We build ball-screw axis modules for a large machine-tool manufacturer and renegotiate the price every year. We need an AC servo motor that drives the screw, pulley or reducer directly from the drives already in the customer's cabinets. It will start, stop and reverse all day in coolant mist. The machine housing covers the shaft exit; the rest of the motor must seal itself.

The maker is an electric-motor works. Final assembly is by hand at benches, so no electrical joint may have to be made by feel inside a closed housing. New tools must pay back within two years.

| Need | Target or limit |
|---|---|
| Output | 1.3 kW; 8.34 N m at 1,500 rpm; 23.3 N m peak; 3,000 rpm maximum |
| Drive | three-phase 200 V; 10.7 A continuous, 28 A for 3 s |
| Load at shaft tip | 686 N across, 343 N along either way; 20,000 h bearing life at 1,500 rpm |
| Angle feedback | 24 bits a turn, serial, absolute within the turn at power-up |
| Machine mount | 130 mm square flange; pilot 110 h7, 6 high; four M8 bolts on a 145 mm circle |
| Shaft end | 22 h6 over 40 mm, tip 58 mm from the mounting face; key 6 × 6 × 25; M5 end thread |
| Cables | power plug for an MS3102 18-10P receptacle; six-way encoder plug; both enter from above |
| Room | 170 mm behind the mounting face; 115 mm from shaft axis to highest point; sides and underside within the flange |
| Mass | 8 kg at most |
| Enclosure | IP67 with plugs fitted, except at the shaft |
| Heat | class F winding at continuous rating, 40 °C air, on a 400 × 400 × 20 mm steel plate |
| Volume and cost | 40,000 a year; €150 ex works in the first year, then 3% less each year |

The designer's answer:

**What the loads ask for**

The torque is needed at the shaft itself, up to 3,000 rpm. A motor of half the torque behind a 2:1 reducer would have to run at 6,000 rpm, and would add backlash and another product's cost. I drive direct.

The front bearing centre lies 64 mm behind the shaft tip and the bearings stand 102 mm apart. The 686 N side load therefore puts 686 × 166 / 102 = 1,116 N on the front bearing and 430 N on the rear one.

**Filling the flange with iron**

Torque grows with bore squared times length, so the stator takes nearly all the width: 118 mm outside, 82.4 mm bore, 55 mm stack. A 70 mm bore would need 55 × (82.4/70)² = 76 mm of stack, and the body would grow from 156 to 177 mm, past the 170 limit.

Twelve teeth face ten poles. With eight poles the winding factor falls from 0.933 to 0.866, and the estimated peak of 24.1 N m with hot magnets drops to 22.4, below target. Twelve and ten give 60 cogging steps a turn, one every 6°. Two rows of magnets staggered by 3° oppose the main one.

The magnets are 4 mm thick, bonded to a laminated core and banded with glass tape. They leave 0.7 mm to the teeth, or 0.45 mm over the band. At 3,000 rpm each 14.8 g magnet pulls outward with only 0.0148 × 314² × 0.0385 = 56 N. All twenty weigh 296 g. Neodymium is dear, so the price aim argues against thicker ones.

**Turns between voltage and current**

Each tooth carries 26 turns of 1.3 mm wire, with four coils in series a phase and the phases in star. The estimated 0.94 N m/A gives 0.94 × 314 / √3 = 170 V between lines at 3,000 rpm. Thirty turns would give 196 V and leave little of the drive's 200 V to push current. Twenty-two would cut the hot peak to 20.4 N m at 28 A.

A one-piece stator would have to be wound through slot mouths 2.9 mm wide, with a lane kept free for the needle. I split the ring into single teeth, wind each in the open, hook them together and weld the outer seams. M400-50A sheet, 0.5 mm thick, needs 110 layers; 0.35 mm sheet would need about 157 and more press strokes. Price decides for 0.5.

At 10.7 A the wire carries 8.1 A/mm², and I estimate about 109 W of hot copper loss. Filled epoxy round the coils takes that heat to the iron. Glass-filled PPS end caps and 0.25 mm class F film insulate the teeth.

**Housings and the stator's grip**

Two A380 die castings close a sawn 6063 extrusion. A cast tube 67.5 mm long with 2° of core draft would taper by 2.4 mm a side, all to be bored away. The extrusion comes parallel, with its rails and fins. Iron housings would add roughly 2 kg and break the 8 kg limit.

The 118.1 mm stator is shrunk into a 118 mm bore. Aluminium outgrows steel by about 0.0013 mm/K on that diameter, so the grip fades near 100 °C. I therefore don't count on it for torque. Three 3 mm dowels key the ring at 57.5 mm radius and take 23.3 / 0.0575 / 3 = 135 N each at peak. A frame shoulder stops the ring in front, and the rear bracket stops it 0.3 mm behind.

Each bracket's spigot is turned in one holding with its bearing seat, because those two diameters centre the rotor in its small gap.

**Shaft and bearings**

The C45 shaft is weakest at the 21.59 mm relief behind the coupling seat. Bending there is 686 × 40 / 988 mm³ = 28 MPa, and peak torque adds 12 MPa of shear. Even with both tripled for the sharp notch and fully reversing, they combine to √(84² + 3 × 36²) = 105 MPa, against the roughly 250 MPa that C45 bears in fatigue.

A sealed 6206 locates the shaft in front. With the axial pull added to the 129 N spring preload, its equivalent load is about 1.48 kN, and (19.5/1.48)³ million turns is about 25,000 h at 1,500 rpm. A 6205 would reach about 11,000 h. A screwed retainer holds the outer ring against inward thrust, at most 343 / 4 = 86 N a screw. A sealed 6204 floats at the rear on a wave washer.

**Reading the angle on a shaft that grows**

If the disc sat on the motor shaft with its sensors on the housing, a 60 K rise would move them apart by about 11 × 10⁻⁶ × 134 × 60 = 0.09 mm, and bearing play would add to it. The encoder instead has its own two small bearings, bonded under preload. A four-legged spring plate stops its housing from turning but lets it follow the shaft.

The disc has 2,048 lines, each divided by 8,192, which makes 2²⁴. Two opposite sensors cancel remaining run-out, and a code track gives the angle at power-up. Building this unit in-house from turned, stamped and moulded pieces serves the price aim.

**Getting power in without fishing for wires**

The power socket stands on a box cast into the rear bracket. It reaches 12.5 mm below its seat, into a cored well. Kept wholly above that seat, it would stand at 116.5 mm and miss the height limit.

Three 2 mm² leads run to a plug on a bracket rib. As the bracket closes, this plug enters a header on the ring-shaped connection board, with 0.4 mm of float. All other joints are made in view. The earth lead ends on a bare, spot-faced boss. The encoder's six wires loop inside the cover, so the cover can lift while the plug is reached.

**Keeping coolant out**

O-rings of 1.5 mm cord in 1.2 mm depths seal both spigots, the cover and the encoder socket. A 2 mm gasket in a 1.5 mm recess seals the power socket. The shaft exit is exempt, so a die-cut rubber slinger replaces a lip seal, at less cost and without its drag.

**Order of assembly and service**

The teeth are wound, joined, connected and potted, then dropped into the heated frame. The core is pressed on the shaft between two balance plates; magnets and band follow, then balancing. The front bearing is retained in its bracket before both go on the shaft. The stator is guided over the rotor, and the wired rear bracket closes.

The encoder goes on last, and comes off after four cover screws, its plug, two spring screws and one centre screw. A replacement needs its electrical zero set again.

**Check against the brief**

- Continuous output: to be tested. I estimate 9.3 N m at 10.7 A with magnets at 100 °C; 8.34 N m at 1,500 rpm is 1.31 kW.
- Peak torque: not shown yet. I estimate 25.9 N m cold and 7% less, 24.1, at 100 °C, only 3% above the target; magnets that lose 0.12% per kelvin would leave 23.4. It is to be tested hot, and if it falls short, the stack must grow. A 52 mm stack would give 24.1 × 52 / 55 = 22.8 N m hot and miss the 23.3 target by about 2%. More turns would cure that too, but the slots are full, so they would need thinner, hotter wire. The 55 mm stack leaves 14 mm free behind the face. Its extra 3 mm add iron, copper and magnet to the price, and cost voltage margin as more turns would, raising 161 V to 170 V.
- Speed and drive: 170 V at 3,000 rpm; this and 28 A for 3 s are to be tested.
- Tip loads and bearing life: fatigue life is met by calculation, about 25,000 h; the life of the sealed bearings' grease in a hot motor is to be tested.
- Feedback: 24 bits and absolute start by design; accuracy to be tested. The serial protocol is still open: the buyer must name the one that the customer's drives read, and the encoder must be programmed for it. The small bearings stand only 2.5 mm apart, and the board may reach about 97 °C. Its sensors are rated for 125 °C, and its plug and header for 105 °C; an 85 °C pair would fall 12 K short. The 8 K in hand rest on an estimate, so the board's temperature is to be measured in the heat test.
- Mount, shaft end and plugs: met, except that the h6 seat is 38 mm long instead of 40, because its last 2 mm is a grinding relief. Either the relief must be cut into the shoulder's face instead, or the buyer must be asked whether 38 mm will do.
- Room: met, 156 mm behind the face and 104 mm above the axis, with the sides inside the flange.
- Mass: met, about 7.3 kg.
- IP67: to be tested. The open shaft exit relies on the machine's cover, and the three stator dowels, which pass through the frame wall, rely on sealant.
- Heat: to be tested; I estimate about 123 °C in the winding against class F's 155 °C.
- Bench assembly: to be tested. No joint is made by feel. The power plug enters its header 4.9 mm before the bracket closes, so the rear dowel stands 7 mm out of the frame, in view, and enters a through hole between two fins 2.1 mm ahead of the plug. A dowel standing out only 3 mm would leave the rails to be lined up by eye.
- 40,000 a year: the processes suit it; line capacity to be tested.
- €150, the yearly 3% and tool payback: not costed; piece prices, bench hours and tool quotes must be added up before tools are ordered. Thin magnets, 0.5 mm sheet, the extruded frame, the slinger and the in-house encoder serve the price aim.

design.py (build123d, millimetres) builds the pieces and their assembly, and ends with product, the parts list, where each made piece names the folder of its shop programs. Its other words: bodies: what moves as one, the first standing still; joins: how the copies of a body hold; joints: a tree, each at 0 in the pose drawn; flexible: thin and springy; cables: drawn only; order: each copy with the way it comes from, and how far; show: about six seconds of the product at work; stands: false if it is held, hung or bolted down; mounted: what a wall, door or bench holds; in_place: wound, tied or threaded where it sits; yearly: how many are made in a year; spec: the ratings, loads, sizes and flows of such a product; drives: what moves each axis; tools: tool points with their payload; tolerances: datums, sizes and fits that matter, by piece. Part 1 of 3:

FILE: design.py
"""AC servo motor with a 130 mm flange: 200 V, 1.3 kW, 8.34 N m at 1500 rpm, ten poles, 24-bit encoder, no brake.

Housings and shaft are drawn in motor coordinates: z runs from the mounting face to the rear, y toward the sockets.
"""
from functools import cache
from math import copysign, cos, radians, sin, sqrt, tan

from build123d import *


# Castings
STOCK = 0.5  # left on faces that are machined
DRAFT, CORE_DRAFT = 1, 2  # degrees, outside and inside
LEAD, BLEND = 0.5, 0.8  # lead-in chamfer, and the radius in a casting's corners
RELIEF, RELIEF_W = 0.2, 2  # groove at a shoulder that a sharp edge stops on
PLAY, SPIGOT_PLAY, STAMPED_PLAY = 0.02, 0.005, 0.05  # a side: of close fits, of the brackets in the frame (H6/h6), and of laminations

# Flange: pilot 110 h7, four M8 bolts on a 145 circle
FLANGE, FLANGE_T, FLANGE_CORNER = 130, 12, 18.5
PILOT_R, PILOT_H = 54.99, 6
UNDERCUT, UNDERCUT_W = 0.4, 2  # at the pilot's root, so that a sharp-edged bore lands on the mounting face
BOLT_R, BOLT_HOLE = 72.5, 9
NOTCH_W, NOTCH_H = 13, 7
RIM_W, POCKET_ENDS, POCKET_Z, ROUND_POCKETS = 3.5, (-43, 24), 8.5, {(47.5, 41): 7, (59.3, 46): 4.5, (59.3, -47.5): 4.5}

# Frame
FRAME_FRONT, FRAME_REAR, TUBE_R = 18, 85.5, 62
RAIL_AT, RAIL_W, EDGE_R, SOFT_EDGE = 34, 12, 0.6, 0.4
RIB_PITCH, GROOVE_W, SHALLOW_GROOVE, DEEP_GROOVE = 4.9, 2.7, 1.2, 8
TIE_AT, TIE_HOLE, TIE_THREAD = (59.5, RAIL_AT), 6.6, 16
KNURLS, KNURL_DEPTH = 40, 0.2  # on the frame screws' heads
RAIL_POCKET_W, RAIL_POCKET_Z, ROOT_AT, ROOT_D, ROOT_DEPTH = 5.5, 11.5, (52.2, RAIL_AT), 4.4, 7
DOWEL_AT, DOWEL_D, DOWEL_L, DOWEL_IN = (53.5, -34.65), 3, 8, 5  # in line with a gap between the rear bracket's fins
REAR_DOWEL_L = 12  # it guides the rear bracket before the phases' plug enters its header
DOWEL_TIGHT_D, DOWEL_FREE_D = 2.98, 3.2  # its holes in the frame and in the brackets
EXTRUDED_R, FRONT_SEAT_R, STATOR_R, REAR_SEAT_R = 57.5, 58.5, 59, 59.25
SHRINK = 0.05  # a side, in a 118 H6 bore; the frame is heated to 130 C to take the stator
# The grip fades as the frame nears 100 C, so three dowels through the underside key the stator (135 N each at peak torque), and the rear spigot stops it
STATOR_PIN_L, STATOR_PIN_R, STATOR_PIN_PITCH, STOP_GAP = 5, 57.5, 18, 0.3
SPIGOT_L, FRONT_INNER_R, REAR_INNER_R = 4.5, 55.8, 56
COAXIAL = 0.025  # the zone for seats that are turned in one holding
CORD, GLAND_W, GLAND_DEPTH, GLAND_AT = 1.5, 2.1, 1.2, 1.9  # O-ring squeezed by a fifth

# Rear bracket
PLATE_Z, LUG_Z, BACK_Z, COVER_Z = 91, 97, 120, 131.5
PAD_W, WEB_X = 49, 60.5
BODY_R, BODY_END_R, BACK_WALL = 61, 59, 4
FIN_PITCH, FIN_W, FIN_END_W, FIN_R, FIN_END_R, FIN_CORNER = 6.3, 3, 2, 64.5, 63.5, 3
FINS, FINS_BY_BOX = range(-6, 5), range(-6, -3)
BOX_W, BOX_TOP, BOX_CORNER, POWER_Z = 35, 81.5, 3, 102.5
RELIEF_Y, RELIEF_DEPTH = 63, 2.5
WELL_D, WELL_FOOT, SLIDE_DRAFT = 27, 48, 1.6
NECK_R, NECK_BORE_R, NECK_SPIGOT_R, NECK_SPIGOT_L = 39.75, 33.5, 35.3, 3
EAR_X, EAR_Y, EAR_W, EAR_SCREW = 45.5, -27.5, 14.5, (42, -24)
EAR_CORE_AT, EAR_CORE_D, EAR_CORE_Z = (36.5, -19.5), 7.5, 128
REAR_HUB_R, REAR_HUB_Z, SHAFT_HOLE_D = 27.8, 96, 17  # the hub fences the leads off from the shaft
STATOR_ROOM_R, STATOR_ROOM_Z, REAR_RIB_Z = 56.4, 98.5, 108  # a bore that clears the potted winding, and the top of the ribs
EARTH_AT, EARTH_BOSS_R, EARTH_THREAD, EARTH_WAY = (8, 36), 4.5, 8, -20
EARTH_Z, EARTH_FACE_D = REAR_RIB_Z + STOCK, 12  # the earth screw's seat is spot-faced and left bare

# Blind-mate connector of the phases: its plug sits on a rib of the rear bracket and meets its header as the bracket closes
PHASE_ANGLE, PHASE_R, PHASE_PITCH, PHASE_PIN_D, PHASE_HOLE = 135, 41.5, 5.7, 1.6, 1.9
PHASE_HEADER, PHASE_WALL, PHASE_FLOOR, PHASE_FLOAT = (19, 8, 8), 1, 2.6, 0.4
PLUG_EAR, PLUG_EAR_R, PLUG_EAR_T, PLUG_BOSS_R, PLUG_THREAD = (6, 9), 4.5, 2.5, 3.6, 7
PLUG_FORK, PLUG_WIRE_Z, PLUG_CONTACT_D = (3.3, 1.5), 104.8, 3.4

# Encoder cover
EAR_Z, END_Z = 135.5, 156
COVER_R, COVER_END_R, COVER_WALL, COVER_EDGE = 38.2, 37.5, 3, 1.2
SIGNAL_X, SIGNAL_Z, BOSS_W, BOSS_TOP = -18, 144, 23, 42.5
SIGNAL_WELL_D, SIGNAL_WELL_FOOT = 12, 22

# Sockets. Power: MS3102 shell size 18, insert 18-10, thread 1 1/8-18 UNEF
POWER_HOLES, POWER_PLATE_T, SHELL_D, SHELL_TOP, SHELL_PITCH = 27, 3.5, 28.6, 104, 25.4 / 18
PIN_PITCH, PIN_D, PIN_TIP, CUP_Y, INSERT = 6.8, 2.4, 101, 69, (-7, 7.5)
SIGNAL_HOLES, SIGNAL_PLATE_T, SIGNAL_D, SIGNAL_TOP = 16.5, 1.5, 14.5, 51
CONTACT_PITCH, CONTACT_D, CONTACT_TIP, CONTACT_TAIL = 2.1, 0.8, 49, 34
LEAD_D, LOOP_RADII, CUP_D, SLEEVE_T, SLEEVE_L = 2.8, (31.7, 50), 3.4, 0.4, 9  # the power leads, the earth lead's slack loop, and the cups' sleeves

# Seals of the sockets and the cover, squeezed by a fifth to a quarter in their recesses (diameter, depth)
POWER_GASKET, GASKET_T, POWER_RECESS = (25, 31.6), 2, (32.4, 1.5)
SIGNAL_RING_D, SIGNAL_RECESS = 14, (17.2, GLAND_DEPTH)
COVER_RECESS_R = 37.5

# Bearings (bore, outside, width) and their places
FRONT_BEARING, FRONT_BEARING_Z = (30, 62, 16), -2
REAR_BEARING, REAR_BEARING_Z = (20, 47, 14), 101
SMALL_BEARING, SMALL_BEARING_Z = (15, 24, 5), 124
TIGHT = 0.012  # on the diameter of a k5 seat
FRONT_HUB_R, FRONT_HUB_Z, FRONT_WALL_Z, RIB_Z, RIB_W, RETAINER_BOSS_R = 35.5, 15, -2, 8, 3.6, 4.6
CLIP_GROOVE_D, CLIP_GROOVE_W, CLIP_T = 28.6, 1.6, 1.5  # DIN 471
FRONT_MOUTH_R, SLINGER = 22, (28.5, 42, 2)  # the mouth passes the press sleeve and the circlip; a rubber slinger, drawn as cut, fills it once it is stretched on the shaft
RETAINER_T, RETAINER_GAP, RETAINER_R, RETAINER_BORE_R, RETAINER_SCREW_R = 2.5, 0.2, 40, 27, 35.5
RETAINER_THREAD, RETAINER_DEPTH, COUNTERSINK_D = 3, 8, 6.72  # ISO 10642
# Wave springs: (bore, outside), thickness, waves, fitted height and free height
REAR_WAVE, SMALL_WAVE = ((39.6, 46.4), 0.46, 4, 2, 3.8), ((21, 23.6), 0.25, 3, 2.5, 4)

# Shaft: end 22 h6 with a DIN 6885 A key 6 x 6 x 25 in a P9 keyway, and an M5 centre thread
TIP_Z, END_D, END_L, STEP_D = -58, 21.99, 40, 28
KEY_W, KEY_L, KEY_Z, KEYWAY_W, KEYWAY_DEPTH, TIP_THREAD = 6, 25, -42.5, 5.98, 3.5, 12
COLLAR_D, CORE_SEAT_D, CORE_SEAT_END, WAIST_D = 38, 34, 86, 26
TAIL_D, TAIL_Z, STUB_D, STUB_Z, STUB_THREAD = 16, 122, 9, 131, 10
TAB_W, TAB_R, SPLINE_DEPTH = 5, 15, 2.2

# Stator: twelve wound segments
TEETH, LAYERS, SHEET, CORE_Z = 12, 110, 0.5, 24
CORE_L = LAYERS * SHEET
CORE_MID, CORE_END = CORE_Z + CORE_L / 2, CORE_Z + CORE_L
BORE_R, TOOTH_W, TIP_X, TIP_ANGLE, YOKE_X, YOKE_Y, FIRST_TOOTH = 41.2, 11, 42.4, 13, 52.8, 12.4, 30
TONGUE_AT, TONGUE_R, TONGUE_OUT, SEAM_R, BACK_NOTCH_X = 56.4, 1, 0.5, 0.6, 57.2
# Insulation: the film runs on for CUFF past each end of the iron, over the end caps
FILM_T, CUFF, TIP_FLAP_Y, YOKE_FLAP, SEPARATOR_R, SEPARATOR_OVER = 0.25, 2.5, 11.1, 1.35, (43, 54), 11
SADDLE_R, SADDLE_WALL, SHOULDER_Z, CHEEK_H, CHEEK_DRAFT = 5.3, 1.3, 2, 14.5, 0.6
INNER_CHEEK_T, INNER_CHEEK_Y, OUTER_CHEEK_T, OUTER_CHEEK_Y, LEAD_CHEEK_Y = 1.1, 10.8, 1.3, 8.5, 12.5
PEG_X, PEG_D, PEG_IN, PEG_BOSS_R, PEG_FOOT = 54.6, 2, 3, 1.4, 1.2
# Winding wire NEMA MW 35-C, AWG 16 heavy build (as grade 2), class 200: 1.38 over the enamel at most, so seven rows take 9.7 of the 9.9 window
COPPER_D, ENAMEL, WIRE_PITCH, ROWS, TURNS = 1.3, 0.04, 1.4, 7, 26
LAYER_RISE, CLIMB = 0.7, 0.8  # at the coil's ends: the upper two layers stand off, and the wire climbs from one layer to the next
END_R, END_BEND, END_OUT = 54, 1.8, 1.2  # the circle of the coils' ends, their crank, and how far they stand out of the board
BOARD_T, LINK_R, LINK_BORE_R, END_HOLE, NOTCH_PLAY = 1.6, 55.6, 31.5, 1.6, 0.1
POT_FRONT_R, POT_REAR_R, POT_COVER = 55, 56.1, 2.2  # the resin round the end turns, and over the board

# Rotor: two rows of ten loaf-shaped magnets, staggered against cogging
POLES, STAGGER, CORE_R, MAGNET_T, MAGNET_EDGE, MAGNET_W, MAGNET_L = 10, 3, 36.5, 4, 2.3, 21.2, 27.2
POLE_RIB_W, POLE_RIB_H, BAND_T = 1.2, 0.8, 0.25
CORE_TIGHT, CORE_BAND = 0.05, 0.035  # on the diameter, and its limit each way: the press fit centres the core on its ground seat
BALANCE_R, BALANCE_T, BALANCE_TIGHT, PUTTY_R, PUTTY_D, PUTTY_HOLES = 40, 5.5, 0.08, 32, 5, 12

# Encoder
SPRING_Z, SPRING_T, SPRING_H, SPRING_BEND, SPRING_TAB_W = 123.5, 0.3, 4.5, 1.2, 9
SPRING_RING, SPRING_RING_W, SPRING_CORNER = (49, 53), 4, 18
SPRING_OUTER_R, SPRING_INNER_R, SPRING_OUTER_LEG, SPRING_INNER_LEG, SPRING_TOE, SPRING_TOE_R = 30, 16.5, 26, 21, 2.7, 3
HOUSING_Z, HOUSING_STEP_Z, HOUSING_TOP = SPRING_Z + SPRING_T, 132.5, 137.5
HOUSING_R, HOUSING_FLANGE_R, HOUSING_LIP_R = 20, 25, 10.75
HUB_COLLAR_R, HUB_FLANGE_R, HUB_FLANGE_Z, HUB_SCREW_Z, HUB_BORE_Z, COUNTERBORE_D = 8.75, 12, 138.5, 135, 131.5, 7.5
DISC_Z, DISC_T, DISC_R, DISC_BORE_R, TRACK_R = 140, 1, 18.5, 7, 14.5
DISC_ROOM = 0.1  # a side: the disc is shifted until its track runs within 0.002 in the encoder's own bearings, and then bonded
DUST_R, DUST_WALL, DUST_SKIRT, POST_R, POST_D, PCB_PEG_R, PCB_PEG_BOSS_R = 26.6, 2, 1.5, 22, 5.4, 23.6, 1.8
PCB_Z, PCB_HOLE_D, PCB_PEG_HOLE, SENSOR = 144, 9, 2.05, (6, 5, 1.8)
HEADER_AT, HEADER = (15, -1), (10.8, 4.1, 4.3)  # six ways, 1.25 pitch, side entry

# Metric coarse threads (pitch, tap drill) and their clearance holes
THREADS = {2.5: (0.45, 2.05), 3: (0.5, 2.5), 4: (0.7, 3.3), 5: (0.8, 4.2), 6: (1, 5)}
CLEAR = {2.5: 2.9, 3: 3.4, 4: 4.5}
EAR_THREAD, SOCKET_THREAD, SMALL_THREAD = 7.5, 8, 5.5

BASE = (Align.CENTER, Align.CENTER, Align.MIN)
CUT = Mode.SUBTRACT


def polar(r, angle):
    return r * cos(radians(angle)), r * sin(radians(angle))


def pinwheel(x, y):
    """A point and its copies at each quarter turn."""
    return [(x, y), (-y, x), (-x, -y), (y, -x)]


def lean(depth, angle=DRAFT):
    return depth * tan(radians(angle))


def level(z):
    return Plane.XY.offset(z)


def facing_up(x, y, z):
    """A plane whose normal is the sockets' direction; its own x is the motor's."""
    return Plane((x, y, z), x_dir=(1, 0, 0), z_dir=(0, 1, 0))


def profile(*points, rounded=(), radius=1.5):
    """A half section through the axis, from (r, z) corners; those listed in rounded get the radius."""
    with BuildSketch(Plane.XZ) as section:
        Polygon(*points, align=None)
        if rounded:
            fillet([section.vertices().sort_by_distance(points[k])[0] for k in rounded], radius)
    return section.sketch


def folded(corners, thickness, radius, plane=Plane.XY):
    """The section of a strip whose middle runs through these corners, bent to this inside radius."""
    with BuildSketch(plane) as section:
        with BuildLine():
            FilletPolyline(*corners, radius=radius + thickness / 2)
        trace(line_width=thickness)
    return section.sketch


def drafted(sketch, height, angle=DRAFT, rounded=0):
    """Each region of the sketch raised along z (or sunk, for a negative height), its walls leaning in by the angle and its end rounded."""
    prisms = []
    for region in sketch.faces():
        with BuildPart() as prism:
            extrude(region, amount=height, dir=(0, 0, 1))
            walls = [face for face in prism.faces() if abs(face.normal_at().Z) < 0.5]
            draft(walls, Plane((0, 0, region.center().Z), z_dir=(0, 0, copysign(1, height))), angle)
            if rounded:
                fillet(prism.faces().sort_by(Axis.Z)[-1 if height > 0 else 0].edges(), rounded)
        prisms.append(prism.part)
    return prisms


def ribbed(room, ribs, *tops):
    """The room inside a casting, less the ribs and bosses that stand in it up to these heights, filleted along their roots."""
    with BuildPart() as core:
        add(room)
        add(ribs, mode=CUT)
        roots = new_edges(room, *ribs, combined=core.part).filter_by(lambda edge: room.shell().distance_to(edge @ 0.5) < 0.01)
        fillet([edge for edge in roots if all(abs(edge.center().Z - z) > 0.1 for z in tops)], BLEND)
    return core.part


def drill_depth(d, thread):
    """Full-diameter depth of the tap drill for a blind thread."""
    return thread + 3 * THREADS[d][0]


@cache
def tapped(d, thread):
    """A blind tapped hole, entering at z = 0 toward -z, with the 140 degree point of its drill."""
    r, deep = THREADS[d][1] / 2, drill_depth(d, thread)
    with BuildPart() as hole:
        revolve(profile((0, 0), (d / 2, 0), (d / 2, -thread), (r, -thread), (r, -deep), (0, -deep - lean(r, 20))), Axis.Z)
    return hole.part


def spigot(seat_r, face_z, way):
    """Outline of a bracket's spigot with its O-ring groove, from the joint face to the tip."""
    r, floor, z = seat_r - SPIGOT_PLAY, seat_r - GLAND_DEPTH, lambda s: face_z + way * s
    near, far = GLAND_AT - GLAND_W / 2, GLAND_AT + GLAND_W / 2
    return [(r, z(0)), (r, z(near)), (floor, z(near)), (floor, z(far)), (r, z(far)), (r, z(SPIGOT_L - LEAD)), (r - LEAD, z(SPIGOT_L))]


def rails(z, pads=False):
    """The tube with its eight rails; with pads, the rear plate's flats between them."""
    with BuildSketch(level(z)) as outline:
        Circle(TUBE_R)
        with PolarLocations(RAIL_AT, 4):
            RectangleRounded(RAIL_W, FLANGE, EDGE_R)
        if pads:
            with PolarLocations(0, 2, angular_range=180):
                RectangleRounded(PAD_W, FLANGE, EDGE_R)
                Rectangle(2 * RAIL_AT, 2 * WEB_X)
        fillet([v for v in outline.vertices() if abs(Vector(v.X, v.Y).length - TUBE_R) < 0.01], 1.5)
    return outline.sketch


def ears(z, grow=0):
    """The round neck with its four square ears."""
    with BuildSketch(level(z)) as outline:
        Circle(NECK_R + grow)
        with PolarLocations(0, 4):
            with Locations((EAR_X - EAR_W, EAR_Y + EAR_W / 2)):
                RectangleRounded(2 * (EAR_W + grow), EAR_W + 2 * grow, 1.5)
        fillet([v for v in outline.vertices() if abs(Vector(v.X, v.Y).length - NECK_R - grow) < 0.01 and abs(v.Y) > 1], 1.2)
    return outline.sketch


# ---------------------------------------------------------------- housings

BOLTS = [polar(BOLT_R, 45 + 90 * k) for k in range(4)]
RETAINER_SCREWS = [polar(RETAINER_SCREW_R, 45 + 90 * k) for k in range(4)]
FRONT_BORE_R, FRONT_TIP = FRONT_BEARING[1] / 2, FRAME_FRONT + SPIGOT_L
PILOT = [(PILOT_R - LEAD, -PILOT_H), (PILOT_R, LEAD - PILOT_H), (PILOT_R, -UNDERCUT_W), (PILOT_R - UNDERCUT, -UNDERCUT_W / 2), (PILOT_R - UNDERCUT, 0)]
FRONT_BORE = [(FRONT_BORE_R + LEAD, FRONT_HUB_Z), (FRONT_BORE_R, FRONT_HUB_Z - LEAD), (FRONT_BORE_R, FRONT_BEARING_Z), (FRONT_MOUTH_R, FRONT_BEARING_Z)]


def notches():
    """Recesses for the heads of the frame screws, open to the flange's edge."""
    with BuildSketch(level(-STOCK)) as slots:
        with PolarLocations(0, 4):
            with Locations((TIE_AT[0] + NOTCH_W / 2, TIE_AT[1])):
                SlotCenterToCenter(NOTCH_W, NOTCH_W + 0.4)
    return drafted(slots.sketch, NOTCH_H + STOCK, CORE_DRAFT, LEAD)


@cache
def pockets():
    """They core the flange out from the mounting face, between its rim, the pilot and the bolts."""
    near, far = POCKET_ENDS
    with BuildSketch(level(-STOCK)) as hollows:
        with PolarLocations(0, 4):
            with Locations((FLANGE / 2 - RIM_W, near)):
                Rectangle(FLANGE / 4, far - near, align=(Align.MAX, Align.MIN))
        Circle(PILOT_R + RIM_W - STOCK, mode=CUT)
        fillet([v for v in hollows.vertices() if min(abs(v.X), abs(v.Y)) > 1], 1.5)
        for place, d in ROUND_POCKETS.items():
            with Locations(*pinwheel(*place)):
                Circle(d / 2)
    with BuildSketch(level(POCKET_Z - 1)) as under_rails:
        with PolarLocations(0, 4):
            with Locations((ROOT_AT[0] + 2.8, -RAIL_AT)):
                SlotOverall(2 * RAIL_POCKET_W, RAIL_POCKET_W)
    depths = ((hollows, POCKET_Z + STOCK), (under_rails, RAIL_POCKET_Z - POCKET_Z + 1))
    return [core for plan, depth in depths for core in drafted(plan.sketch, depth, CORE_DRAFT, BLEND)]


def root_cores(face_z, way):
    """The die's pins that hollow a bracket's lugs from the joint face, beside the frame screws."""
    with BuildSketch(level(face_z)) as pins:
        with Locations(*pinwheel(*ROOT_AT)):
            Circle(ROOT_D / 2)
    return drafted(pins.sketch, way * ROOT_DEPTH, 3, BLEND)


@cache
def front_casting():
    """The front bracket as it leaves the die, which parts at the mounting face."""
    top, tip, hub = FRAME_FRONT + STOCK, FRONT_TIP + STOCK, FRONT_HUB_Z + STOCK
    face, wall_r = -PILOT_H - STOCK, FRONT_INNER_R - lean(tip - 6, CORE_DRAFT)
    with BuildSketch(level(-STOCK)) as square:
        RectangleRounded(FLANGE, FLANGE, FLANGE_CORNER)
    with BuildSketch(level(FLANGE_T - 1)) as neck:
        Circle(TUBE_R + 0.3)
        with PolarLocations(RAIL_AT, 4):
            Rectangle(RAIL_W + 0.4, FLANGE + 4)
        fillet([v for v in neck.vertices() if abs(Vector(v.X, v.Y).length - TUBE_R - 0.3) < 0.01 and abs(v.Y) > 1], 1.5)
    with BuildSketch(level(FRONT_WALL_Z - 1)) as ribs:
        with PolarLocations((FRONT_HUB_R + PILOT_R) / 2, 8, start_angle=22.5):
            Rectangle(PILOT_R - FRONT_HUB_R + 3, RIB_W)
    with BuildSketch(level(FRONT_WALL_Z - 1)) as bosses:
        with Locations(*RETAINER_SCREWS):
            Circle(RETAINER_BOSS_R)
    # room for the front coil ends, round the bearing hub
    with BuildPart() as room:
        revolve(profile((0, tip), (0, hub), (FRONT_HUB_R, hub), (FRONT_HUB_R + lean(hub - FRONT_WALL_Z, CORE_DRAFT), FRONT_WALL_Z),
                        (PILOT_R - 5, FRONT_WALL_Z), (wall_r, 6), (FRONT_INNER_R, tip), rounded=(3, 4, 5)), Axis.Z)
    supports = drafted(ribs.sketch, RIB_Z - FRONT_WALL_Z + 1, CORE_DRAFT) + drafted(bosses.sketch, hub - FRONT_WALL_Z + 1, CORE_DRAFT)
    core = ribbed(room.part, supports, RIB_Z, hub)
    with BuildPart() as casting:
        add(drafted(neck.sketch, top - FLANGE_T + 1, CORE_DRAFT))
        add(drafted(square.sketch, tip + STOCK), mode=Mode.INTERSECT)
        add(drafted(square.sketch, FLANGE_T + STOCK, rounded=EDGE_R))
        revolve(profile((0, face), (PILOT_R + STOCK, face), (PILOT_R + STOCK + 0.2, -STOCK), (FRONT_SEAT_R + STOCK + 0.2, top),
                        (FRONT_SEAT_R + STOCK, tip), (0, tip)), Axis.Z)
        add(core, mode=CUT)
        # cored bores
        floor = FRONT_BEARING_Z + STOCK
        revolve(profile((0, hub), (FRONT_BORE_R - 0.3, hub), (FRONT_BORE_R - 0.8, floor), (FRONT_MOUTH_R - STOCK, floor), (FRONT_MOUTH_R - 0.7, face), (0, face)),
                Axis.Z, mode=CUT)
        with Locations(*[(x, y, -STOCK) for x, y in BOLTS]):
            Cone(BOLT_HOLE / 2 - 0.8, BOLT_HOLE / 2 - 0.3, FLANGE_T + STOCK, align=BASE, mode=CUT)
        with Locations(*[(x, y, NOTCH_H) for x, y in pinwheel(*TIE_AT)]):
            Cone(TIE_HOLE / 2 - 0.8, TIE_HOLE / 2 - 0.3, top - NOTCH_H, align=BASE, mode=CUT)
        add([*notches(), *pockets(), *root_cores(top, -1)], mode=CUT)
    return casting.part


def make_front_bracket():
    out = FLANGE
    with BuildPart() as bracket:
        add(front_casting())
        revolve(profile((0, -PILOT_H), *PILOT, (out, 0), (out, -out), (0, -out)), Axis.Z, mode=CUT)
        revolve(profile((out, FRAME_FRONT), *spigot(FRONT_SEAT_R, FRAME_FRONT, 1), (0, FRONT_TIP), (0, out), (out, out)), Axis.Z, mode=CUT)
        revolve(profile((0, FRONT_TIP), (RETAINER_R + 2, FRONT_TIP), (RETAINER_R + 2, FRONT_HUB_Z), *FRONT_BORE,
                        (FRONT_MOUTH_R, -PILOT_H), (0, -PILOT_H)), Axis.Z, mode=CUT)
        for places, d in ((BOLTS, BOLT_HOLE), (pinwheel(*TIE_AT), TIE_HOLE)):
            with Locations(*places):
                Hole(d / 2)
        add([Pos(x, y, FRONT_HUB_Z) * tapped(RETAINER_THREAD, RETAINER_DEPTH) for x, y in RETAINER_SCREWS], mode=CUT)
        with Locations((*DOWEL_AT, FRAME_FRONT)):
            Hole(DOWEL_FREE_D / 2, DOWEL_L - DOWEL_IN + 1)
    return bracket.part


def frame_section():
    """The extrusion: on each side a solid ribbed rail for the screws, and a rail of three fins."""
    with BuildSketch() as section:
        add(rails(0))
        with PolarLocations(0, 4):
            for rail, depth in ((RAIL_AT, SHALLOW_GROOVE), (-RAIL_AT, DEEP_GROOVE)):
                with Locations(*[(FLANGE / 2, rail + side * RIB_PITCH / 2) for side in (-1, 1)]):
                    RectangleRounded(2 * depth, GROOVE_W, 0.5 if depth < GROOVE_W else 1.2, mode=CUT)
        crests = [v for v in section.vertices() if max(abs(v.X), abs(v.Y)) > FLANGE / 2 - 0.01]
        fillet([v for v in crests if abs(min(abs(v.X), abs(v.Y)) - RAIL_AT) < RAIL_W / 2 - 1], EDGE_R)
        Circle(EXTRUDED_R, mode=CUT)
    return section.sketch


REAR_SEAT_Z, REAR_TIP = FRAME_REAR - SPIGOT_L - LEAD, CORE_END + STOP_GAP
FRAME_BORE = [(REAR_SEAT_R + 0.4, FRAME_REAR), (REAR_SEAT_R, FRAME_REAR - 0.8), (REAR_SEAT_R, REAR_SEAT_Z), (STATOR_R, REAR_SEAT_Z - 1),
              (STATOR_R, CORE_Z), (FRONT_SEAT_R, CORE_Z), (FRONT_SEAT_R, FRAME_FRONT + 0.8), (FRONT_SEAT_R + 0.4, FRAME_FRONT)]
STATOR_PINS = [Plane((0, -STATOR_PIN_R, CORE_MID + k * STATOR_PIN_PITCH), x_dir=(1, 0, 0), z_dir=(0, -1, 0)) for k in (-1, 0, 1)]


def make_frame():
    with BuildPart() as frame:
        extrude(Pos(Z=FRAME_FRONT) * frame_section(), amount=FRAME_REAR - FRAME_FRONT, dir=(0, 0, 1))
        revolve(profile((0, FRAME_REAR), *FRAME_BORE, (0, FRAME_FRONT)), Axis.Z, mode=CUT)
        with Locations((0, 0, CORE_Z)):
            Cylinder(STATOR_R + RELIEF, RELIEF_W, align=BASE, mode=CUT)
        with Locations(*STATOR_PINS):
            Cylinder(DOWEL_TIGHT_D / 2, STATOR_PIN_L, align=BASE, mode=CUT)
        for z, turn in ((FRAME_FRONT, 180), (FRAME_REAR, 0)):
            add([Pos(x, y, z) * Rot(X=turn) * tapped(6, TIE_THREAD) for x, y in pinwheel(*TIE_AT)], mode=CUT)
            with Locations((*DOWEL_AT, z)):
                Cylinder(DOWEL_TIGHT_D / 2, 2 * (DOWEL_IN + 1), mode=CUT)
                Cylinder(DOWEL_D / 2 - 0.1, 2 * (DOWEL_IN + 2), mode=CUT)
    return frame.part


REAR_BORE_R, REAR_BEARING_END = REAR_BEARING[1] / 2 + 0.005, REAR_BEARING_Z + REAR_BEARING[2]
WAVE_SEAT, STOP_R = REAR_BEARING_END + REAR_WAVE[3], REAR_SEAT_R - SPIGOT_PLAY - LEAD
STATOR_ROOM = [(STATOR_ROOM_R + LEAD, REAR_TIP), (STATOR_ROOM_R, REAR_TIP + LEAD), (STATOR_ROOM_R, STATOR_ROOM_Z), (STATOR_ROOM_R - 1.5, STATOR_ROOM_Z + 1.5)]
PHASE_PLACE = Rot(Z=PHASE_ANGLE) * Pos(X=PHASE_R)
PLUG_SCREW = tuple((PHASE_PLACE * Pos(*PLUG_EAR)).position)[:2]
REAR_BORE = [(REAR_BORE_R + LEAD, REAR_HUB_Z), (REAR_BORE_R, REAR_HUB_Z + LEAD), (REAR_BORE_R, WAVE_SEAT), (SHAFT_HOLE_D / 2, WAVE_SEAT)]
NECK_TIP = COVER_Z + NECK_SPIGOT_L
NECK = [(NECK_SPIGOT_R - LEAD, NECK_TIP), (NECK_SPIGOT_R, NECK_TIP - LEAD), (NECK_SPIGOT_R, COVER_Z)]
POWER_FACE = facing_up(0, BOX_TOP, POWER_Z)
POWER_SCREWS = pinwheel(POWER_HOLES / 2, POWER_HOLES / 2)
SPRING_SCREWS = [(SPRING_OUTER_R, 0), (-SPRING_OUTER_R, 0)]


@cache
def fin(k):
    """The fin that stands k pitches from the middle of the +x side."""
    end = BACK_Z - 0.5
    with BuildPart() as blade:
        with BuildSketch(Plane.YZ):
            with Locations((k * FIN_PITCH, 0)):
                Polygon((-FIN_W / 2, PLATE_Z), (FIN_W / 2, PLATE_Z), (FIN_END_W / 2, BACK_Z), (-FIN_END_W / 2, BACK_Z), align=None)
        extrude(amount=FLANGE)
        revolve(profile((BODY_END_R - 2, PLATE_Z), (FIN_R, PLATE_Z), (FIN_END_R, end), (BODY_END_R - 2, end), rounded=(2,), radius=FIN_CORNER),
                Axis.Z, mode=Mode.INTERSECT)
        flanks = blade.faces().filter_by(GeomType.PLANE).filter_by(lambda face: abs(face.normal_at().Y) > 0.9)
        fillet([e for e in flanks.edges() if e.center().Z > PLATE_Z + 1 and Vector(e.center().X, e.center().Y).length > BODY_END_R - 1.5], EDGE_R)
    return blade.part


def well(face, d, foot):
    """What a slide cores out under a socket, from its tip to well outside the casting."""
    depth = face.origin.Y - foot
    with BuildPart() as core:
        with BuildSketch(face.offset(-depth)):
            Circle(d / 2 - lean(depth, SLIDE_DRAFT))
        with BuildSketch(face.offset(40)):
            Circle(d / 2 + lean(40, SLIDE_DRAFT))
        loft(ruled=True)
    return core.part


def ear_cores():
    """The die's pins that hollow the ears from the inside."""
    foot = BACK_Z - BACK_WALL - 1
    with BuildPart() as pins:
        with Locations(*[(x, y, foot) for x, y in pinwheel(*EAR_CORE_AT)]):
            Cone(EAR_CORE_D / 2, EAR_CORE_D / 2 - lean(EAR_CORE_Z - foot, 3), EAR_CORE_Z - foot, align=BASE)
        fillet(pins.edges().group_by(Axis.Z)[-1], 1.5)
    return pins.solids()


@cache
def rear_casting():
    """The rear bracket as it leaves the die, which parts at the joint face; a slide cores the connector box."""
    face, tip, inner = FRAME_REAR - STOCK, REAR_TIP - STOCK, BACK_Z - BACK_WALL
    hub, neck, floor = REAR_HUB_Z - STOCK, COVER_Z + STOCK, WAVE_SEAT - STOCK
    # room for the rear coil ends and the leads, round the bearing hub, with ribs and the bosses of the earth screw and the plug
    with BuildPart() as room:
        revolve(profile((0, tip), (REAR_INNER_R, tip), (REAR_INNER_R - lean(inner - tip, 1.5), inner), (REAR_HUB_R + lean(inner - hub, CORE_DRAFT), inner),
                        (REAR_HUB_R, hub), (REAR_BORE_R - 0.3, hub), (REAR_BORE_R - 0.8, floor), (0, floor), rounded=(2, 3)), Axis.Z)
    with BuildSketch(level(inner + 0.3)) as ribs:
        with PolarLocations((REAR_HUB_R + REAR_INNER_R) / 2, 7, start_angle=PHASE_ANGLE, angular_range=315):
            Rectangle(REAR_INNER_R - REAR_HUB_R + 2, RIB_W)
        with Locations(EARTH_AT):
            Circle(EARTH_BOSS_R)
        with Locations(PLUG_SCREW):
            Circle(PLUG_BOSS_R)
    core = ribbed(room.part, drafted(ribs.sketch, REAR_RIB_Z - inner - 0.3, CORE_DRAFT), REAR_RIB_Z)
    with BuildPart() as casting:
        add(drafted(rails(face, pads=True), PLATE_Z - face, rounded=SOFT_EDGE))
        with BuildSketch(level(face), mode=Mode.PRIVATE) as lugs:
            with PolarLocations(0, 4):
                with Locations((FLANGE / 2 - RAIL_W, RAIL_AT)):
                    RectangleRounded(2 * RAIL_W, RAIL_W, EDGE_R)
        add(drafted(lugs.sketch, LUG_Z - face, rounded=SOFT_EDGE))
        revolve(profile((0, tip), (REAR_SEAT_R + STOCK, tip), (REAR_SEAT_R + STOCK + 0.2, face), (BODY_R, PLATE_Z), (BODY_END_R, BACK_Z), (0, BACK_Z),
                        rounded=(4,)), Axis.Z)
        # connector box, relieved at the foot of its rear wall
        half, end = BOX_W / 2, BOX_W / 2 - lean(BACK_Z - face)
        with BuildSketch(facing_up(0, WELL_FOOT, 0)) as plan:
            Polygon((-half, -face), (half, -face), (end, -BACK_Z), (-end, -BACK_Z), align=None)
            fillet(plan.vertices().group_by(Axis.Y)[0], BOX_CORNER)
        with BuildSketch(Plane.YZ) as side:
            Polygon((WELL_FOOT, face), (BOX_TOP + STOCK + lean(BACK_Z - face), face), (BOX_TOP + STOCK, BACK_Z), (RELIEF_Y + RELIEF_DEPTH, BACK_Z),
                    (RELIEF_Y, BACK_Z - RELIEF_DEPTH), (WELL_FOOT, BACK_Z - RELIEF_DEPTH), align=None)
        add(extrude(plan.sketch, amount=BOX_TOP, dir=(0, 1, 0), mode=Mode.PRIVATE) & extrude(side.sketch, amount=BOX_W, both=True, mode=Mode.PRIVATE))
        # neck for the encoder
        add(drafted(ears(BACK_Z, lean(COVER_Z - BACK_Z)), neck - BACK_Z))
        with Locations((0, 0, neck)):
            Cone(NECK_SPIGOT_R + STOCK + 0.1, NECK_SPIGOT_R + STOCK, NECK_SPIGOT_L, align=BASE)
        top = neck + NECK_SPIGOT_L
        revolve(profile((0, top), (0, BACK_Z), (NECK_BORE_R - lean(top - BACK_Z, CORE_DRAFT), BACK_Z), (NECK_BORE_R, top), rounded=(2,), radius=1),
                Axis.Z, mode=CUT)
        with BuildSketch(level(BACK_Z), mode=Mode.PRIVATE) as seats:
            with PolarLocations(SPRING_OUTER_R + 2, 2):
                SlotCenterToCenter(4, SPRING_TAB_W)
        add(drafted(seats.sketch, SPRING_Z + STOCK - BACK_Z, CORE_DRAFT))
        with Locations(*[(x, y, face) for x, y in pinwheel(*TIE_AT)]):
            Cone(TIE_HOLE / 2 - 0.8, TIE_HOLE / 2 - 0.3, LUG_Z - face, align=BASE, mode=CUT)
        add([Rot(Z=90 * side) * fin(k) for side in range(4) for k in (FINS_BY_BOX if side == 1 else FINS)])
        add([core, well(POWER_FACE, WELL_D, WELL_FOOT), *ear_cores(), *root_cores(face, 1)], mode=CUT)
    return casting.part


def socket_seat(face, recess, screws, d, thread):
    """Cuts a socket's flat, the recess for its seal and its four threads."""
    with Locations(face):
        Box(BOX_W + 4, BOX_W + 4, 4, align=BASE, mode=CUT)
        Cylinder(recess[0] / 2, 2 * recess[1], mode=CUT)
    add([face.location * Pos(x, y) * tapped(d, thread) for x, y in screws], mode=CUT)


def make_rear_bracket():
    out = FLANGE
    with BuildPart() as bracket:
        add(rear_casting())
        revolve(profile((out, FRAME_REAR), *spigot(REAR_SEAT_R, FRAME_REAR, -1), (STOP_R, REAR_TIP), (0, REAR_TIP), (0, 0), (out, 0)), Axis.Z, mode=CUT)
        revolve(profile((0, REAR_TIP), (REAR_HUB_R + 2, REAR_TIP), (REAR_HUB_R + 2, REAR_HUB_Z), *REAR_BORE, (SHAFT_HOLE_D / 2, SPRING_Z),
                        (NECK_BORE_R - LEAD, SPRING_Z), (NECK_BORE_R - LEAD, NECK_TIP), *NECK, (out, COVER_Z), (out, END_Z), (0, END_Z)), Axis.Z, mode=CUT)
        revolve(profile(*STATOR_ROOM, (STATOR_ROOM[-1][0], REAR_TIP)), Axis.Z, mode=CUT)
        with Locations((*EARTH_AT, EARTH_Z)):
            Cylinder(EARTH_FACE_D / 2, 4 * STOCK, mode=CUT, align=(Align.CENTER, Align.CENTER, Align.MAX))
        with Locations(*[(x, y, FRAME_REAR) for x, y in pinwheel(*TIE_AT)]):
            Cylinder(TIE_HOLE / 2, LUG_Z - FRAME_REAR, align=BASE, mode=CUT)
        with Locations((*DOWEL_AT, FRAME_REAR)):
            Cylinder(DOWEL_FREE_D / 2, REAR_DOWEL_L - DOWEL_IN + 1, align=BASE, mode=CUT)
        add([*[Pos(x, y, COVER_Z) * tapped(3, EAR_THREAD) for x, y in pinwheel(*EAR_SCREW)],
             *[Pos(x, y, SPRING_Z) * tapped(2.5, SMALL_THREAD) for x, y in SPRING_SCREWS],
             Pos(*EARTH_AT, EARTH_Z) * Rot(X=180) * tapped(4, EARTH_THREAD),
             Pos(*PLUG_SCREW, REAR_RIB_Z) * Rot(X=180) * tapped(4, PLUG_THREAD)], mode=CUT)
        socket_seat(POWER_FACE, POWER_RECESS, POWER_SCREWS, 3, SOCKET_THREAD)
    return bracket.part


SIGNAL_FACE = facing_up(SIGNAL_X, BOSS_TOP, SIGNAL_Z)
SIGNAL_SCREWS = pinwheel(SIGNAL_HOLES / 2, SIGNAL_HOLES / 2)
COVER_SEAT_R, COVER_RECESS_Z = NECK_SPIGOT_R + 0.05, COVER_Z + GLAND_DEPTH
COVER_SEAT = [(COVER_RECESS_R, COVER_Z), (COVER_RECESS_R, COVER_RECESS_Z), (COVER_SEAT_R + 0.3, COVER_RECESS_Z),
              (COVER_SEAT_R, COVER_RECESS_Z + 0.3), (COVER_SEAT_R, NECK_TIP + 0.3), (COVER_SEAT_R - 2, NECK_TIP + 0.3)]


@cache
def cover_casting():
    """The encoder cover as it leaves the die, which parts at its rim; a slide cores the socket's boss."""
    face, ceiling, inner_r = COVER_Z - STOCK, END_Z - COVER_WALL, COVER_R - COVER_WALL - 0.1
    with BuildPart() as casting:
        revolve(profile((0, face), (COVER_R + 0.2, face), (COVER_R, EAR_Z), (COVER_END_R, END_Z), (0, END_Z)), Axis.Z)
        add(drafted(ears(face), EAR_Z - face, rounded=LEAD))
        fillet(casting.edges().filter_by(GeomType.CIRCLE).filter_by(lambda edge: abs(edge.radius - COVER_R) < 0.01), BLEND)
        with BuildSketch(level(face), mode=Mode.PRIVATE) as boss:
            with Locations((SIGNAL_X, BOSS_TOP + STOCK + lean(END_Z - face) - 12)):
                Rectangle(BOSS_W + lean(END_Z - face), 24)
        add(drafted(boss.sketch, END_Z - face))
        fillet(casting.faces().sort_by(Axis.Z)[-1].edges(), COVER_EDGE)
        revolve(profile((0, face), (inner_r, face), (inner_r - lean(ceiling - face, CORE_DRAFT), ceiling), (0, ceiling), rounded=(2,)), Axis.Z, mode=CUT)
        add(well(SIGNAL_FACE, SIGNAL_WELL_D, SIGNAL_WELL_FOOT), mode=CUT)
    return casting.part


def make_encoder_cover():
    out = FLANGE
    with BuildPart() as cover:
        add(cover_casting())
        revolve(profile((out, COVER_Z), *COVER_SEAT, (0, NECK_TIP + 0.3), (0, 0), (out, 0)), Axis.Z, mode=CUT)
        with Locations(*[(x, y, COVER_Z) for x, y in pinwheel(*EAR_SCREW)]):
            Cylinder(CLEAR[3] / 2, EAR_Z - COVER_Z, align=BASE, mode=CUT)
        socket_seat(SIGNAL_FACE, SIGNAL_RECESS, SIGNAL_SCREWS, 2.5, SMALL_THREAD)
    return cover.part


def flat_ring(bore, outside, thickness):
    with BuildPart() as ring:
        with BuildSketch():
            Circle(outside / 2)
            Circle(bore / 2, mode=CUT)
        extrude(amount=thickness)
    return ring.part


def make_power_gasket():
    return flat_ring(*POWER_GASKET, GASKET_T)


def make_slinger():
    return flat_ring(*SLINGER)


# ---------------------------------------------------------------- rotor

FRONT_SEAT_D, REAR_SEAT_D = FRONT_BEARING[0] + TIGHT, REAR_BEARING[0] + TIGHT
COLLAR_Z, BALANCE_Z = FRONT_BEARING_Z + FRONT_BEARING[2], CORE_Z - BALANCE_T
CLIP_Z, SPLINE_Z = FRONT_BEARING_Z - CLIP_GROOVE_W, CORE_Z - TAB_W / 2
# (diameter, from, to), from the tip to the encoder's stub
SHAFT_STEPS = [(END_D, TIP_Z, TIP_Z + END_L), (STEP_D, TIP_Z + END_L, -PILOT_H - 1), (FRONT_SEAT_D, -PILOT_H - 1, COLLAR_Z),
               (COLLAR_D, COLLAR_Z, BALANCE_Z), (CORE_SEAT_D, BALANCE_Z, CORE_SEAT_END), (WAIST_D, CORE_SEAT_END, REAR_BEARING_Z),
               (REAR_SEAT_D, REAR_BEARING_Z, REAR_BEARING_END), (TAIL_D, REAR_BEARING_END, TAIL_Z),
               (STUB_D - 0.02, TAIL_Z, STUB_Z)]
COLLAR = 3  # the largest step
GROUND = {k: SHAFT_STEPS[k] for k in (0, 2, 4, 6, 8)}
# (diameter, from): a relief at each ground step's shoulder
RELIEFS = {k: (d - 2 * RELIEF, z1 - RELIEF_W if k < COLLAR else z0) for k, (d, z0, z1) in GROUND.items()}
CENTRES = {5: 6.7, 4: 5.4}  # DIN 332 D: thread and the mouth of its 60 degree centre


def shaft_outline(steps, way):
    """(r, z) corners from one end toward the collar; each step begins with a lead-in."""
    points = []
    for d, *ends in steps:
        start, stop = ends[::way]
        points += [(d / 2 - LEAD, start), (d / 2, start + way * LEAD), (d / 2, stop)]
    return points


def make_shaft():
    front, rear = shaft_outline(SHAFT_STEPS[: COLLAR + 1], 1)[:-1], shaft_outline(SHAFT_STEPS[: COLLAR - 1 : -1], -1)[:-1]
    with BuildPart() as shaft:
        revolve(profile((0, TIP_Z), *front, *rear[::-1], (0, STUB_Z)), Axis.Z)
        for d, z, width in (*[(d, z, RELIEF_W) for d, z in RELIEFS.values()], (CLIP_GROOVE_D, CLIP_Z, CLIP_GROOVE_W)):
            revolve(profile((d / 2, z), (COLLAR_D, z), (COLLAR_D, z + width), (d / 2, z + width)), Axis.Z, mode=CUT)
        with BuildSketch(facing_up(0, END_D / 2 - KEYWAY_DEPTH, KEY_Z)):
            SlotOverall(KEY_L, KEYWAY_W, rotation=90)
        # keyway for the laminations' tabs, open to the rear
        with BuildSketch(facing_up(0, CORE_SEAT_D / 2 - SPLINE_DEPTH, (SPLINE_Z + CORE_SEAT_END + TAB_W) / 2)):
            SlotOverall(CORE_SEAT_END + TAB_W - SPLINE_Z, TAB_W, rotation=90)
        extrude(amount=KEY_W, mode=CUT)
        for end, d, thread in ((Pos(Z=TIP_Z) * Rot(X=180), 5, TIP_THREAD), (Pos(Z=STUB_Z), 4, STUB_THREAD)):
            add(end * tapped(d, thread), mode=CUT)
            with Locations(end):
                Cone(0, CENTRES[d] / 2, lean(CENTRES[d] / 2, 60), align=(Align.CENTER, Align.CENTER, Align.MAX), mode=CUT)
    return shaft.part


def rotor_outline():
    """The key tab is half the stagger off a pole, so that the second half of the stack, turned over, stands 3 degrees on."""
    with BuildSketch() as outline:
        Circle(CORE_R)
        with PolarLocations(CORE_R, POLES, start_angle=90 + STAGGER / 2 + 180 / POLES):
            RectangleRounded(2 * POLE_RIB_H, POLE_RIB_W, 0.3)
        Circle((CORE_SEAT_D - CORE_TIGHT) / 2, mode=CUT)
        with Locations((0, TAB_R + 2)):
            RectangleRounded(TAB_W - 2 * STAMPED_PLAY, 4, 0.4)
    return outline.sketch


def make_rotor_lamination():
    with BuildPart() as lamination:
        extrude(rotor_outline(), amount=SHEET)
    return lamination.part


def make_magnet():
    half = MAGNET_W / 2
    foot = sqrt(CORE_R**2 - half**2)
    with BuildPart() as magnet:
        with BuildSketch():
            with BuildLine():
                ThreePointArc((foot, -half), (CORE_R, 0), (foot, half))
                ThreePointArc((foot + MAGNET_EDGE, -half), (CORE_R + MAGNET_T, 0), (foot + MAGNET_EDGE, half))
                for y in (-half, half):
                    Line((foot, y), (foot + MAGNET_EDGE, y))
            make_face()
        extrude(amount=MAGNET_L / 2, both=True)
    return magnet.part


def make_magnet_band():
    with BuildPart() as band:
        Cylinder(CORE_R + MAGNET_T + BAND_T, CORE_L, align=BASE)
        Cylinder(CORE_R + MAGNET_T, CORE_L, align=BASE, mode=CUT)
    return band.part


BALANCE_BORE_R = (CORE_SEAT_D - BALANCE_TIGHT) / 2
BALANCE_BORE = [(BALANCE_BORE_R + 0.4, BALANCE_T), (BALANCE_BORE_R, BALANCE_T - 0.4), (BALANCE_BORE_R, 0.4), (BALANCE_BORE_R + 0.4, 0)]


def balance_blank(bore_r):
    """A non-magnetic plate with a ring of holes for balancing putty."""
    with BuildPart() as plate:
        Cylinder(BALANCE_R, BALANCE_T, align=BASE)
        Hole(bore_r)
        with PolarLocations(PUTTY_R, PUTTY_HOLES):
            Hole(PUTTY_D / 2)
    return plate.part


def make_balance_plate():
    with BuildPart() as plate:
        add(balance_blank(BALANCE_BORE_R - 1))
        revolve(profile((0, BALANCE_T), *BALANCE_BORE, (0, 0)), Axis.Z, mode=CUT)
    return plate.part


RETAINER_PILOT_R, RETAINER_PILOT_H = FRONT_BORE_R - STAMPED_PLAY, FRONT_HUB_Z + RETAINER_GAP - COLLAR_Z
RETAINER_H = RETAINER_PILOT_H + RETAINER_T

def make_bearing_retainer():
    """Its pilot centres it in the bearing's bore and bears on the outer ring; its flange stands off the hub, so that the screws always clamp that ring."""
    with BuildPart() as retainer:
        revolve(profile((RETAINER_BORE_R, 0), (RETAINER_PILOT_R, 0), (RETAINER_PILOT_R, RETAINER_PILOT_H), (RETAINER_R, RETAINER_PILOT_H),
                        (RETAINER_R, RETAINER_H), (RETAINER_BORE_R, RETAINER_H)), Axis.Z)
        with Locations(*[(x, y, RETAINER_H) for x, y in RETAINER_SCREWS]):
            CounterSinkHole(CLEAR[RETAINER_THREAD] / 2, COUNTERSINK_D / 2, counter_sink_angle=90)
    return retainer.part


# ---------------------------------------------------------------- stator

HALF_PITCH, WIRE_D, YOKE_R = 180 / TEETH, COPPER_D + 2 * ENAMEL, sqrt(YOKE_X**2 + YOKE_Y**2)
TOOTH_ANGLES = [FIRST_TOOTH + 2 * HALF_PITCH * k for k in range(TEETH)]
PHASE_SLOTS = [angle - HALF_PITCH for angle in TOOTH_ANGLES[::2]]  # where coils of two phases meet
LINK_Z = CORE_END + CHEEK_H
LINK_TOP = LINK_Z + BOARD_T


def tooth_outline():
    """One tooth with its share of the yoke."""
    tip = polar(BORE_R, TIP_ANGLE)
    half = [tip, (tip[0] + 1, tip[1] + 0.25), (TIP_X, TOOTH_W / 2), (YOKE_X, TOOTH_W / 2), (YOKE_X, YOKE_Y),
            polar(YOKE_R, HALF_PITCH), polar(STATOR_R + SHRINK, HALF_PITCH)]
    other = [(x, -y) for x, y in half]
    with BuildSketch() as outline:
        with BuildLine():
            Polyline(*half)
            Polyline(*other)
            ThreePointArc(half[0], (BORE_R, 0), other[0])
            ThreePointArc(half[-1], (STATOR_R + SHRINK, 0), other[-1])
        make_face()
    return outline.sketch


def make_stator_lamination():
    """A keyhole tongue hooks it to its neighbour, and the seam's weld lies in a groove. The notch takes the frame's dowels, the hole an end cap's peg."""
    tongue, groove = [Vector(TONGUE_AT, TONGUE_OUT).rotate(Axis.Z, side * HALF_PITCH) for side in (1, -1)]
    with BuildPart() as lamination:
        with BuildSketch():
            add(tooth_outline())
            with Locations(tongue):
                Circle(TONGUE_R)
            with Locations(groove):
                Circle(TONGUE_R + PLAY, mode=CUT)
            with Locations(*[polar(STATOR_R + SHRINK, side * HALF_PITCH) for side in (1, -1)]):
                Circle(SEAM_R, mode=CUT)
            with Locations((BACK_NOTCH_X, 0)):
                RectangleRounded(2 * DOWEL_D, DOWEL_D + 2 * STAMPED_PLAY, 0.3, align=(Align.MIN, Align.CENTER), mode=CUT)
            with Locations((PEG_X, 0)):
                Circle(PEG_D / 2 + PLAY, mode=CUT)
        extrude(amount=SHEET, dir=(0, 0, 1))
    return lamination.part


LINER_L, SEPARATOR_L = CORE_L + 2 * CUFF, CORE_L + 2 * SEPARATOR_OVER
SEPARATORS = [Rot(Z=angle) * Pos(sum(SEPARATOR_R) / 2, FILM_T / 2, CORE_MID) * Rot(X=90) for angle in PHASE_SLOTS]
YOKE_WAY = (Vector(*polar(YOKE_R, HALF_PITCH)) - Vector(YOKE_X, YOKE_Y)).normalized()
# the middle of the film: over the tooth's tip, along its flank, and along the yoke to the middle of the slot
LINER_PATH = [Vector(TIP_X + FILM_T / 2, TIP_FLAP_Y), Vector(TIP_X + FILM_T / 2, (TOOTH_W + FILM_T) / 2), Vector(YOKE_X - FILM_T / 2, (TOOTH_W + FILM_T) / 2),
              Vector(YOKE_X - FILM_T / 2, YOKE_Y - PLAY), Vector(YOKE_X - FILM_T / 2, YOKE_Y - PLAY) + YOKE_WAY * YOKE_FLAP]


def make_slot_liner():
    with BuildPart() as liner:
        extrude(folded(LINER_PATH, FILM_T, FILM_T), amount=LINER_L / 2, both=True)
    return liner.part


def make_phase_separator():
    with BuildPart() as separator:
        with BuildSketch():
            RectangleRounded(SEPARATOR_R[1] - SEPARATOR_R[0], SEPARATOR_L, 1)
        extrude(amount=FILM_T)
    return separator.part


FIRST_ROW = (TIP_X + YOKE_X + (ROWS - 1) * WIRE_PITCH) / 2
LAYER_Y = [TOOTH_W / 2 + FILM_T + WIRE_PITCH * (layer + 0.5) for layer in range(4)]
COIL_START, COIL_FINISH = [Vector(sqrt(END_R**2 - y**2), y) for y in (LAYER_Y[0], -LAYER_Y[-1])]
SADDLE_H = SHOULDER_Z + TOOTH_W / 2 + FILM_T


def arch(inset):
    """The saddle that the first layer turns on, less this wall."""
    half, high = TOOTH_W / 2 - inset, SADDLE_H - inset
    with BuildPart() as saddle:
        with BuildSketch(Plane.YZ.offset(TIP_X - 0.5)) as section:
            Polygon((-half, 0), (half, 0), (half - lean(high, CHEEK_DRAFT), high), (lean(high, CHEEK_DRAFT) - half, high), align=None)
            fillet(section.vertices().group_by(Axis.Y)[-1], SADDLE_R - inset)
        extrude(amount=YOKE_X - TIP_X + 1)
    return saddle.part


def saddle_hollow():
    with BuildSketch() as between_cheeks:
        with Locations(((TIP_X + YOKE_X) / 2, 0)):
            Rectangle(YOKE_X - TIP_X, TOOTH_W)
    return drafted(between_cheeks.sketch, SADDLE_H)[0] & arch(SADDLE_WALL)


def end_cap(posts, boss_h):
    """A hollow saddle between two cheeks. It stands inside the liners' cuffs, on a peg in the stack; the outer cheek is made of these posts (y from, to)."""
    with BuildPart() as cap:
        add(arch(0))
        with BuildSketch():
            with Locations((TIP_X - INNER_CHEEK_T / 2, 0)):
                Rectangle(INNER_CHEEK_T, 2 * INNER_CHEEK_Y)
            for y0, y1 in posts:
                with Locations((YOKE_X + OUTER_CHEEK_T / 2, (y0 + y1) / 2)):
                    Rectangle(OUTER_CHEEK_T, y1 - y0)
        extrude(amount=CHEEK_H, taper=CHEEK_DRAFT)
        with BuildSketch():
            with Locations((YOKE_X + OUTER_CHEEK_T / 2, 0)):
                Rectangle(OUTER_CHEEK_T, 2 * posts[-1][1])
        extrude(amount=CUFF, taper=CHEEK_DRAFT)
        with Locations((PEG_X, 0)):
            Cone(PEG_BOSS_R, PEG_BOSS_R - lean(boss_h, CHEEK_DRAFT), boss_h, align=BASE)
            Cone(PEG_D / 2 - 0.15, PEG_D / 2, PEG_IN, align=(Align.CENTER, Align.CENTER, Align.MAX))
        add(saddle_hollow(), mode=CUT)
    return cap.part


def make_tooth_insulator():
    return end_cap([(-OUTER_CHEEK_Y, OUTER_CHEEK_Y)], PEG_FOOT)


def make_lead_insulator():
    """The rear cap. Two slots hold the coil's ends upright, and a pointed peg, taller than they, meets the connection board first."""
    edges = [-LEAD_CHEEK_Y, *[end.Y + side * WIRE_PITCH / 2 for end in (COIL_FINISH, COIL_START) for side in (-1, 1)], LEAD_CHEEK_Y]
    with BuildPart() as cap:
        add(end_cap(list(zip(edges[::2], edges[1::2])), CHEEK_H))
        with Locations((PEG_X, 0, CHEEK_H)):
            Cone(PEG_D / 2, PEG_D / 2 - lean(BOARD_T + END_OUT), BOARD_T + END_OUT, align=BASE)
        with Locations((PEG_X, 0, CHEEK_H + BOARD_T + END_OUT)):
            Cone(PEG_D / 2 - lean(BOARD_T + END_OUT), PEG_D / 4, POT_COVER - END_OUT, align=BASE)
    return cap.part


def lifted(place, z):
    return place + Vector(0, 0, z)


def crank(run, end):
    """A coil's end: two bends of 45 degrees take it over the liner's cuff into the cheek's slot, and it rises through the board."""
    foot, rise = CORE_L / 2 + SHOULDER_Z, END_BEND * sin(radians(45))
    out = Vector(END_BEND - rise, 0)
    top = foot + 2 * rise + end.X - run.X - 2 * out.X
    return [lifted(run, foot), lifted(run + out, foot + rise), lifted(end - out, top - rise), lifted(end, top), lifted(end, LINK_TOP + END_OUT - CORE_MID)]


def winding():
    """The wire's points in the order of winding; straights and bends take turns between them."""
    rows = [row for row in range(ROWS) for _ in (0, 1)]
    runs = ([(row, 0) for row in rows] + [(row, layer) for layer in (1, 2, 3) for row in rows[:: (-1) ** layer][1:]])[: 2 * TURNS]
    places = [Vector(FIRST_ROW - WIRE_PITCH * row, (-1) ** n * LAYER_Y[layer]) for n, (row, layer) in enumerate(runs)]
    heights = [CORE_L / 2 + SHOULDER_Z + LAYER_RISE * (layer // 2) + CLIMB * (onward - layer) for (_, layer), (_, onward) in zip(runs, runs[1:])]
    turns = [lifted(place, (-1) ** (n + 1) * height) for n, height in enumerate(heights) for place in places[n : n + 2]]
    return [*crank(places[0], COIL_START)[::-1], *turns, *crank(places[-1], COIL_FINISH)]


def make_coil():
    points = winding()
    with BuildPart() as coil:
        with BuildLine() as wire:
            for before, start, end in zip(points[::2], points[1::2], points[2::2]):
                Line(before, start)
                TangentArc(start, end, tangent=start - before)
            Line(*points[-2:])
        with BuildSketch(Plane(points[0])):
            Circle(WIRE_D / 2)
        sweep(path=wire.line)
    return coil.part


COIL_ENDS = [[tuple(end.rotate(Axis.Z, angle))[:2] for end in (COIL_START, COIL_FINISH)] for angle in TOOTH_ANGLES]
PHASE_PINS = [(k * PHASE_PITCH, 0) for k in (-1, 0, 1)]


def link_outline():
    """Its rim is notched for the twelve pegs."""
    with BuildSketch() as outline:
        Circle(LINK_R)
        with PolarLocations(PEG_X + PEG_D / 2, TEETH, start_angle=FIRST_TOOTH):
            SlotCenterToCenter(PEG_D, PEG_D + 2 * NOTCH_PLAY, mode=CUT)
    return outline.sketch


def make_connection_board():
    with BuildPart() as board:
        extrude(link_outline(), amount=BOARD_T)
        Hole(LINK_BORE_R)
        with Locations(*[end for ends in COIL_ENDS for end in ends]):
            Hole(END_HOLE / 2)
        with Locations(PHASE_PLACE), Locations(*PHASE_PINS):
            Hole(PHASE_HOLE / 2)
    return board.part
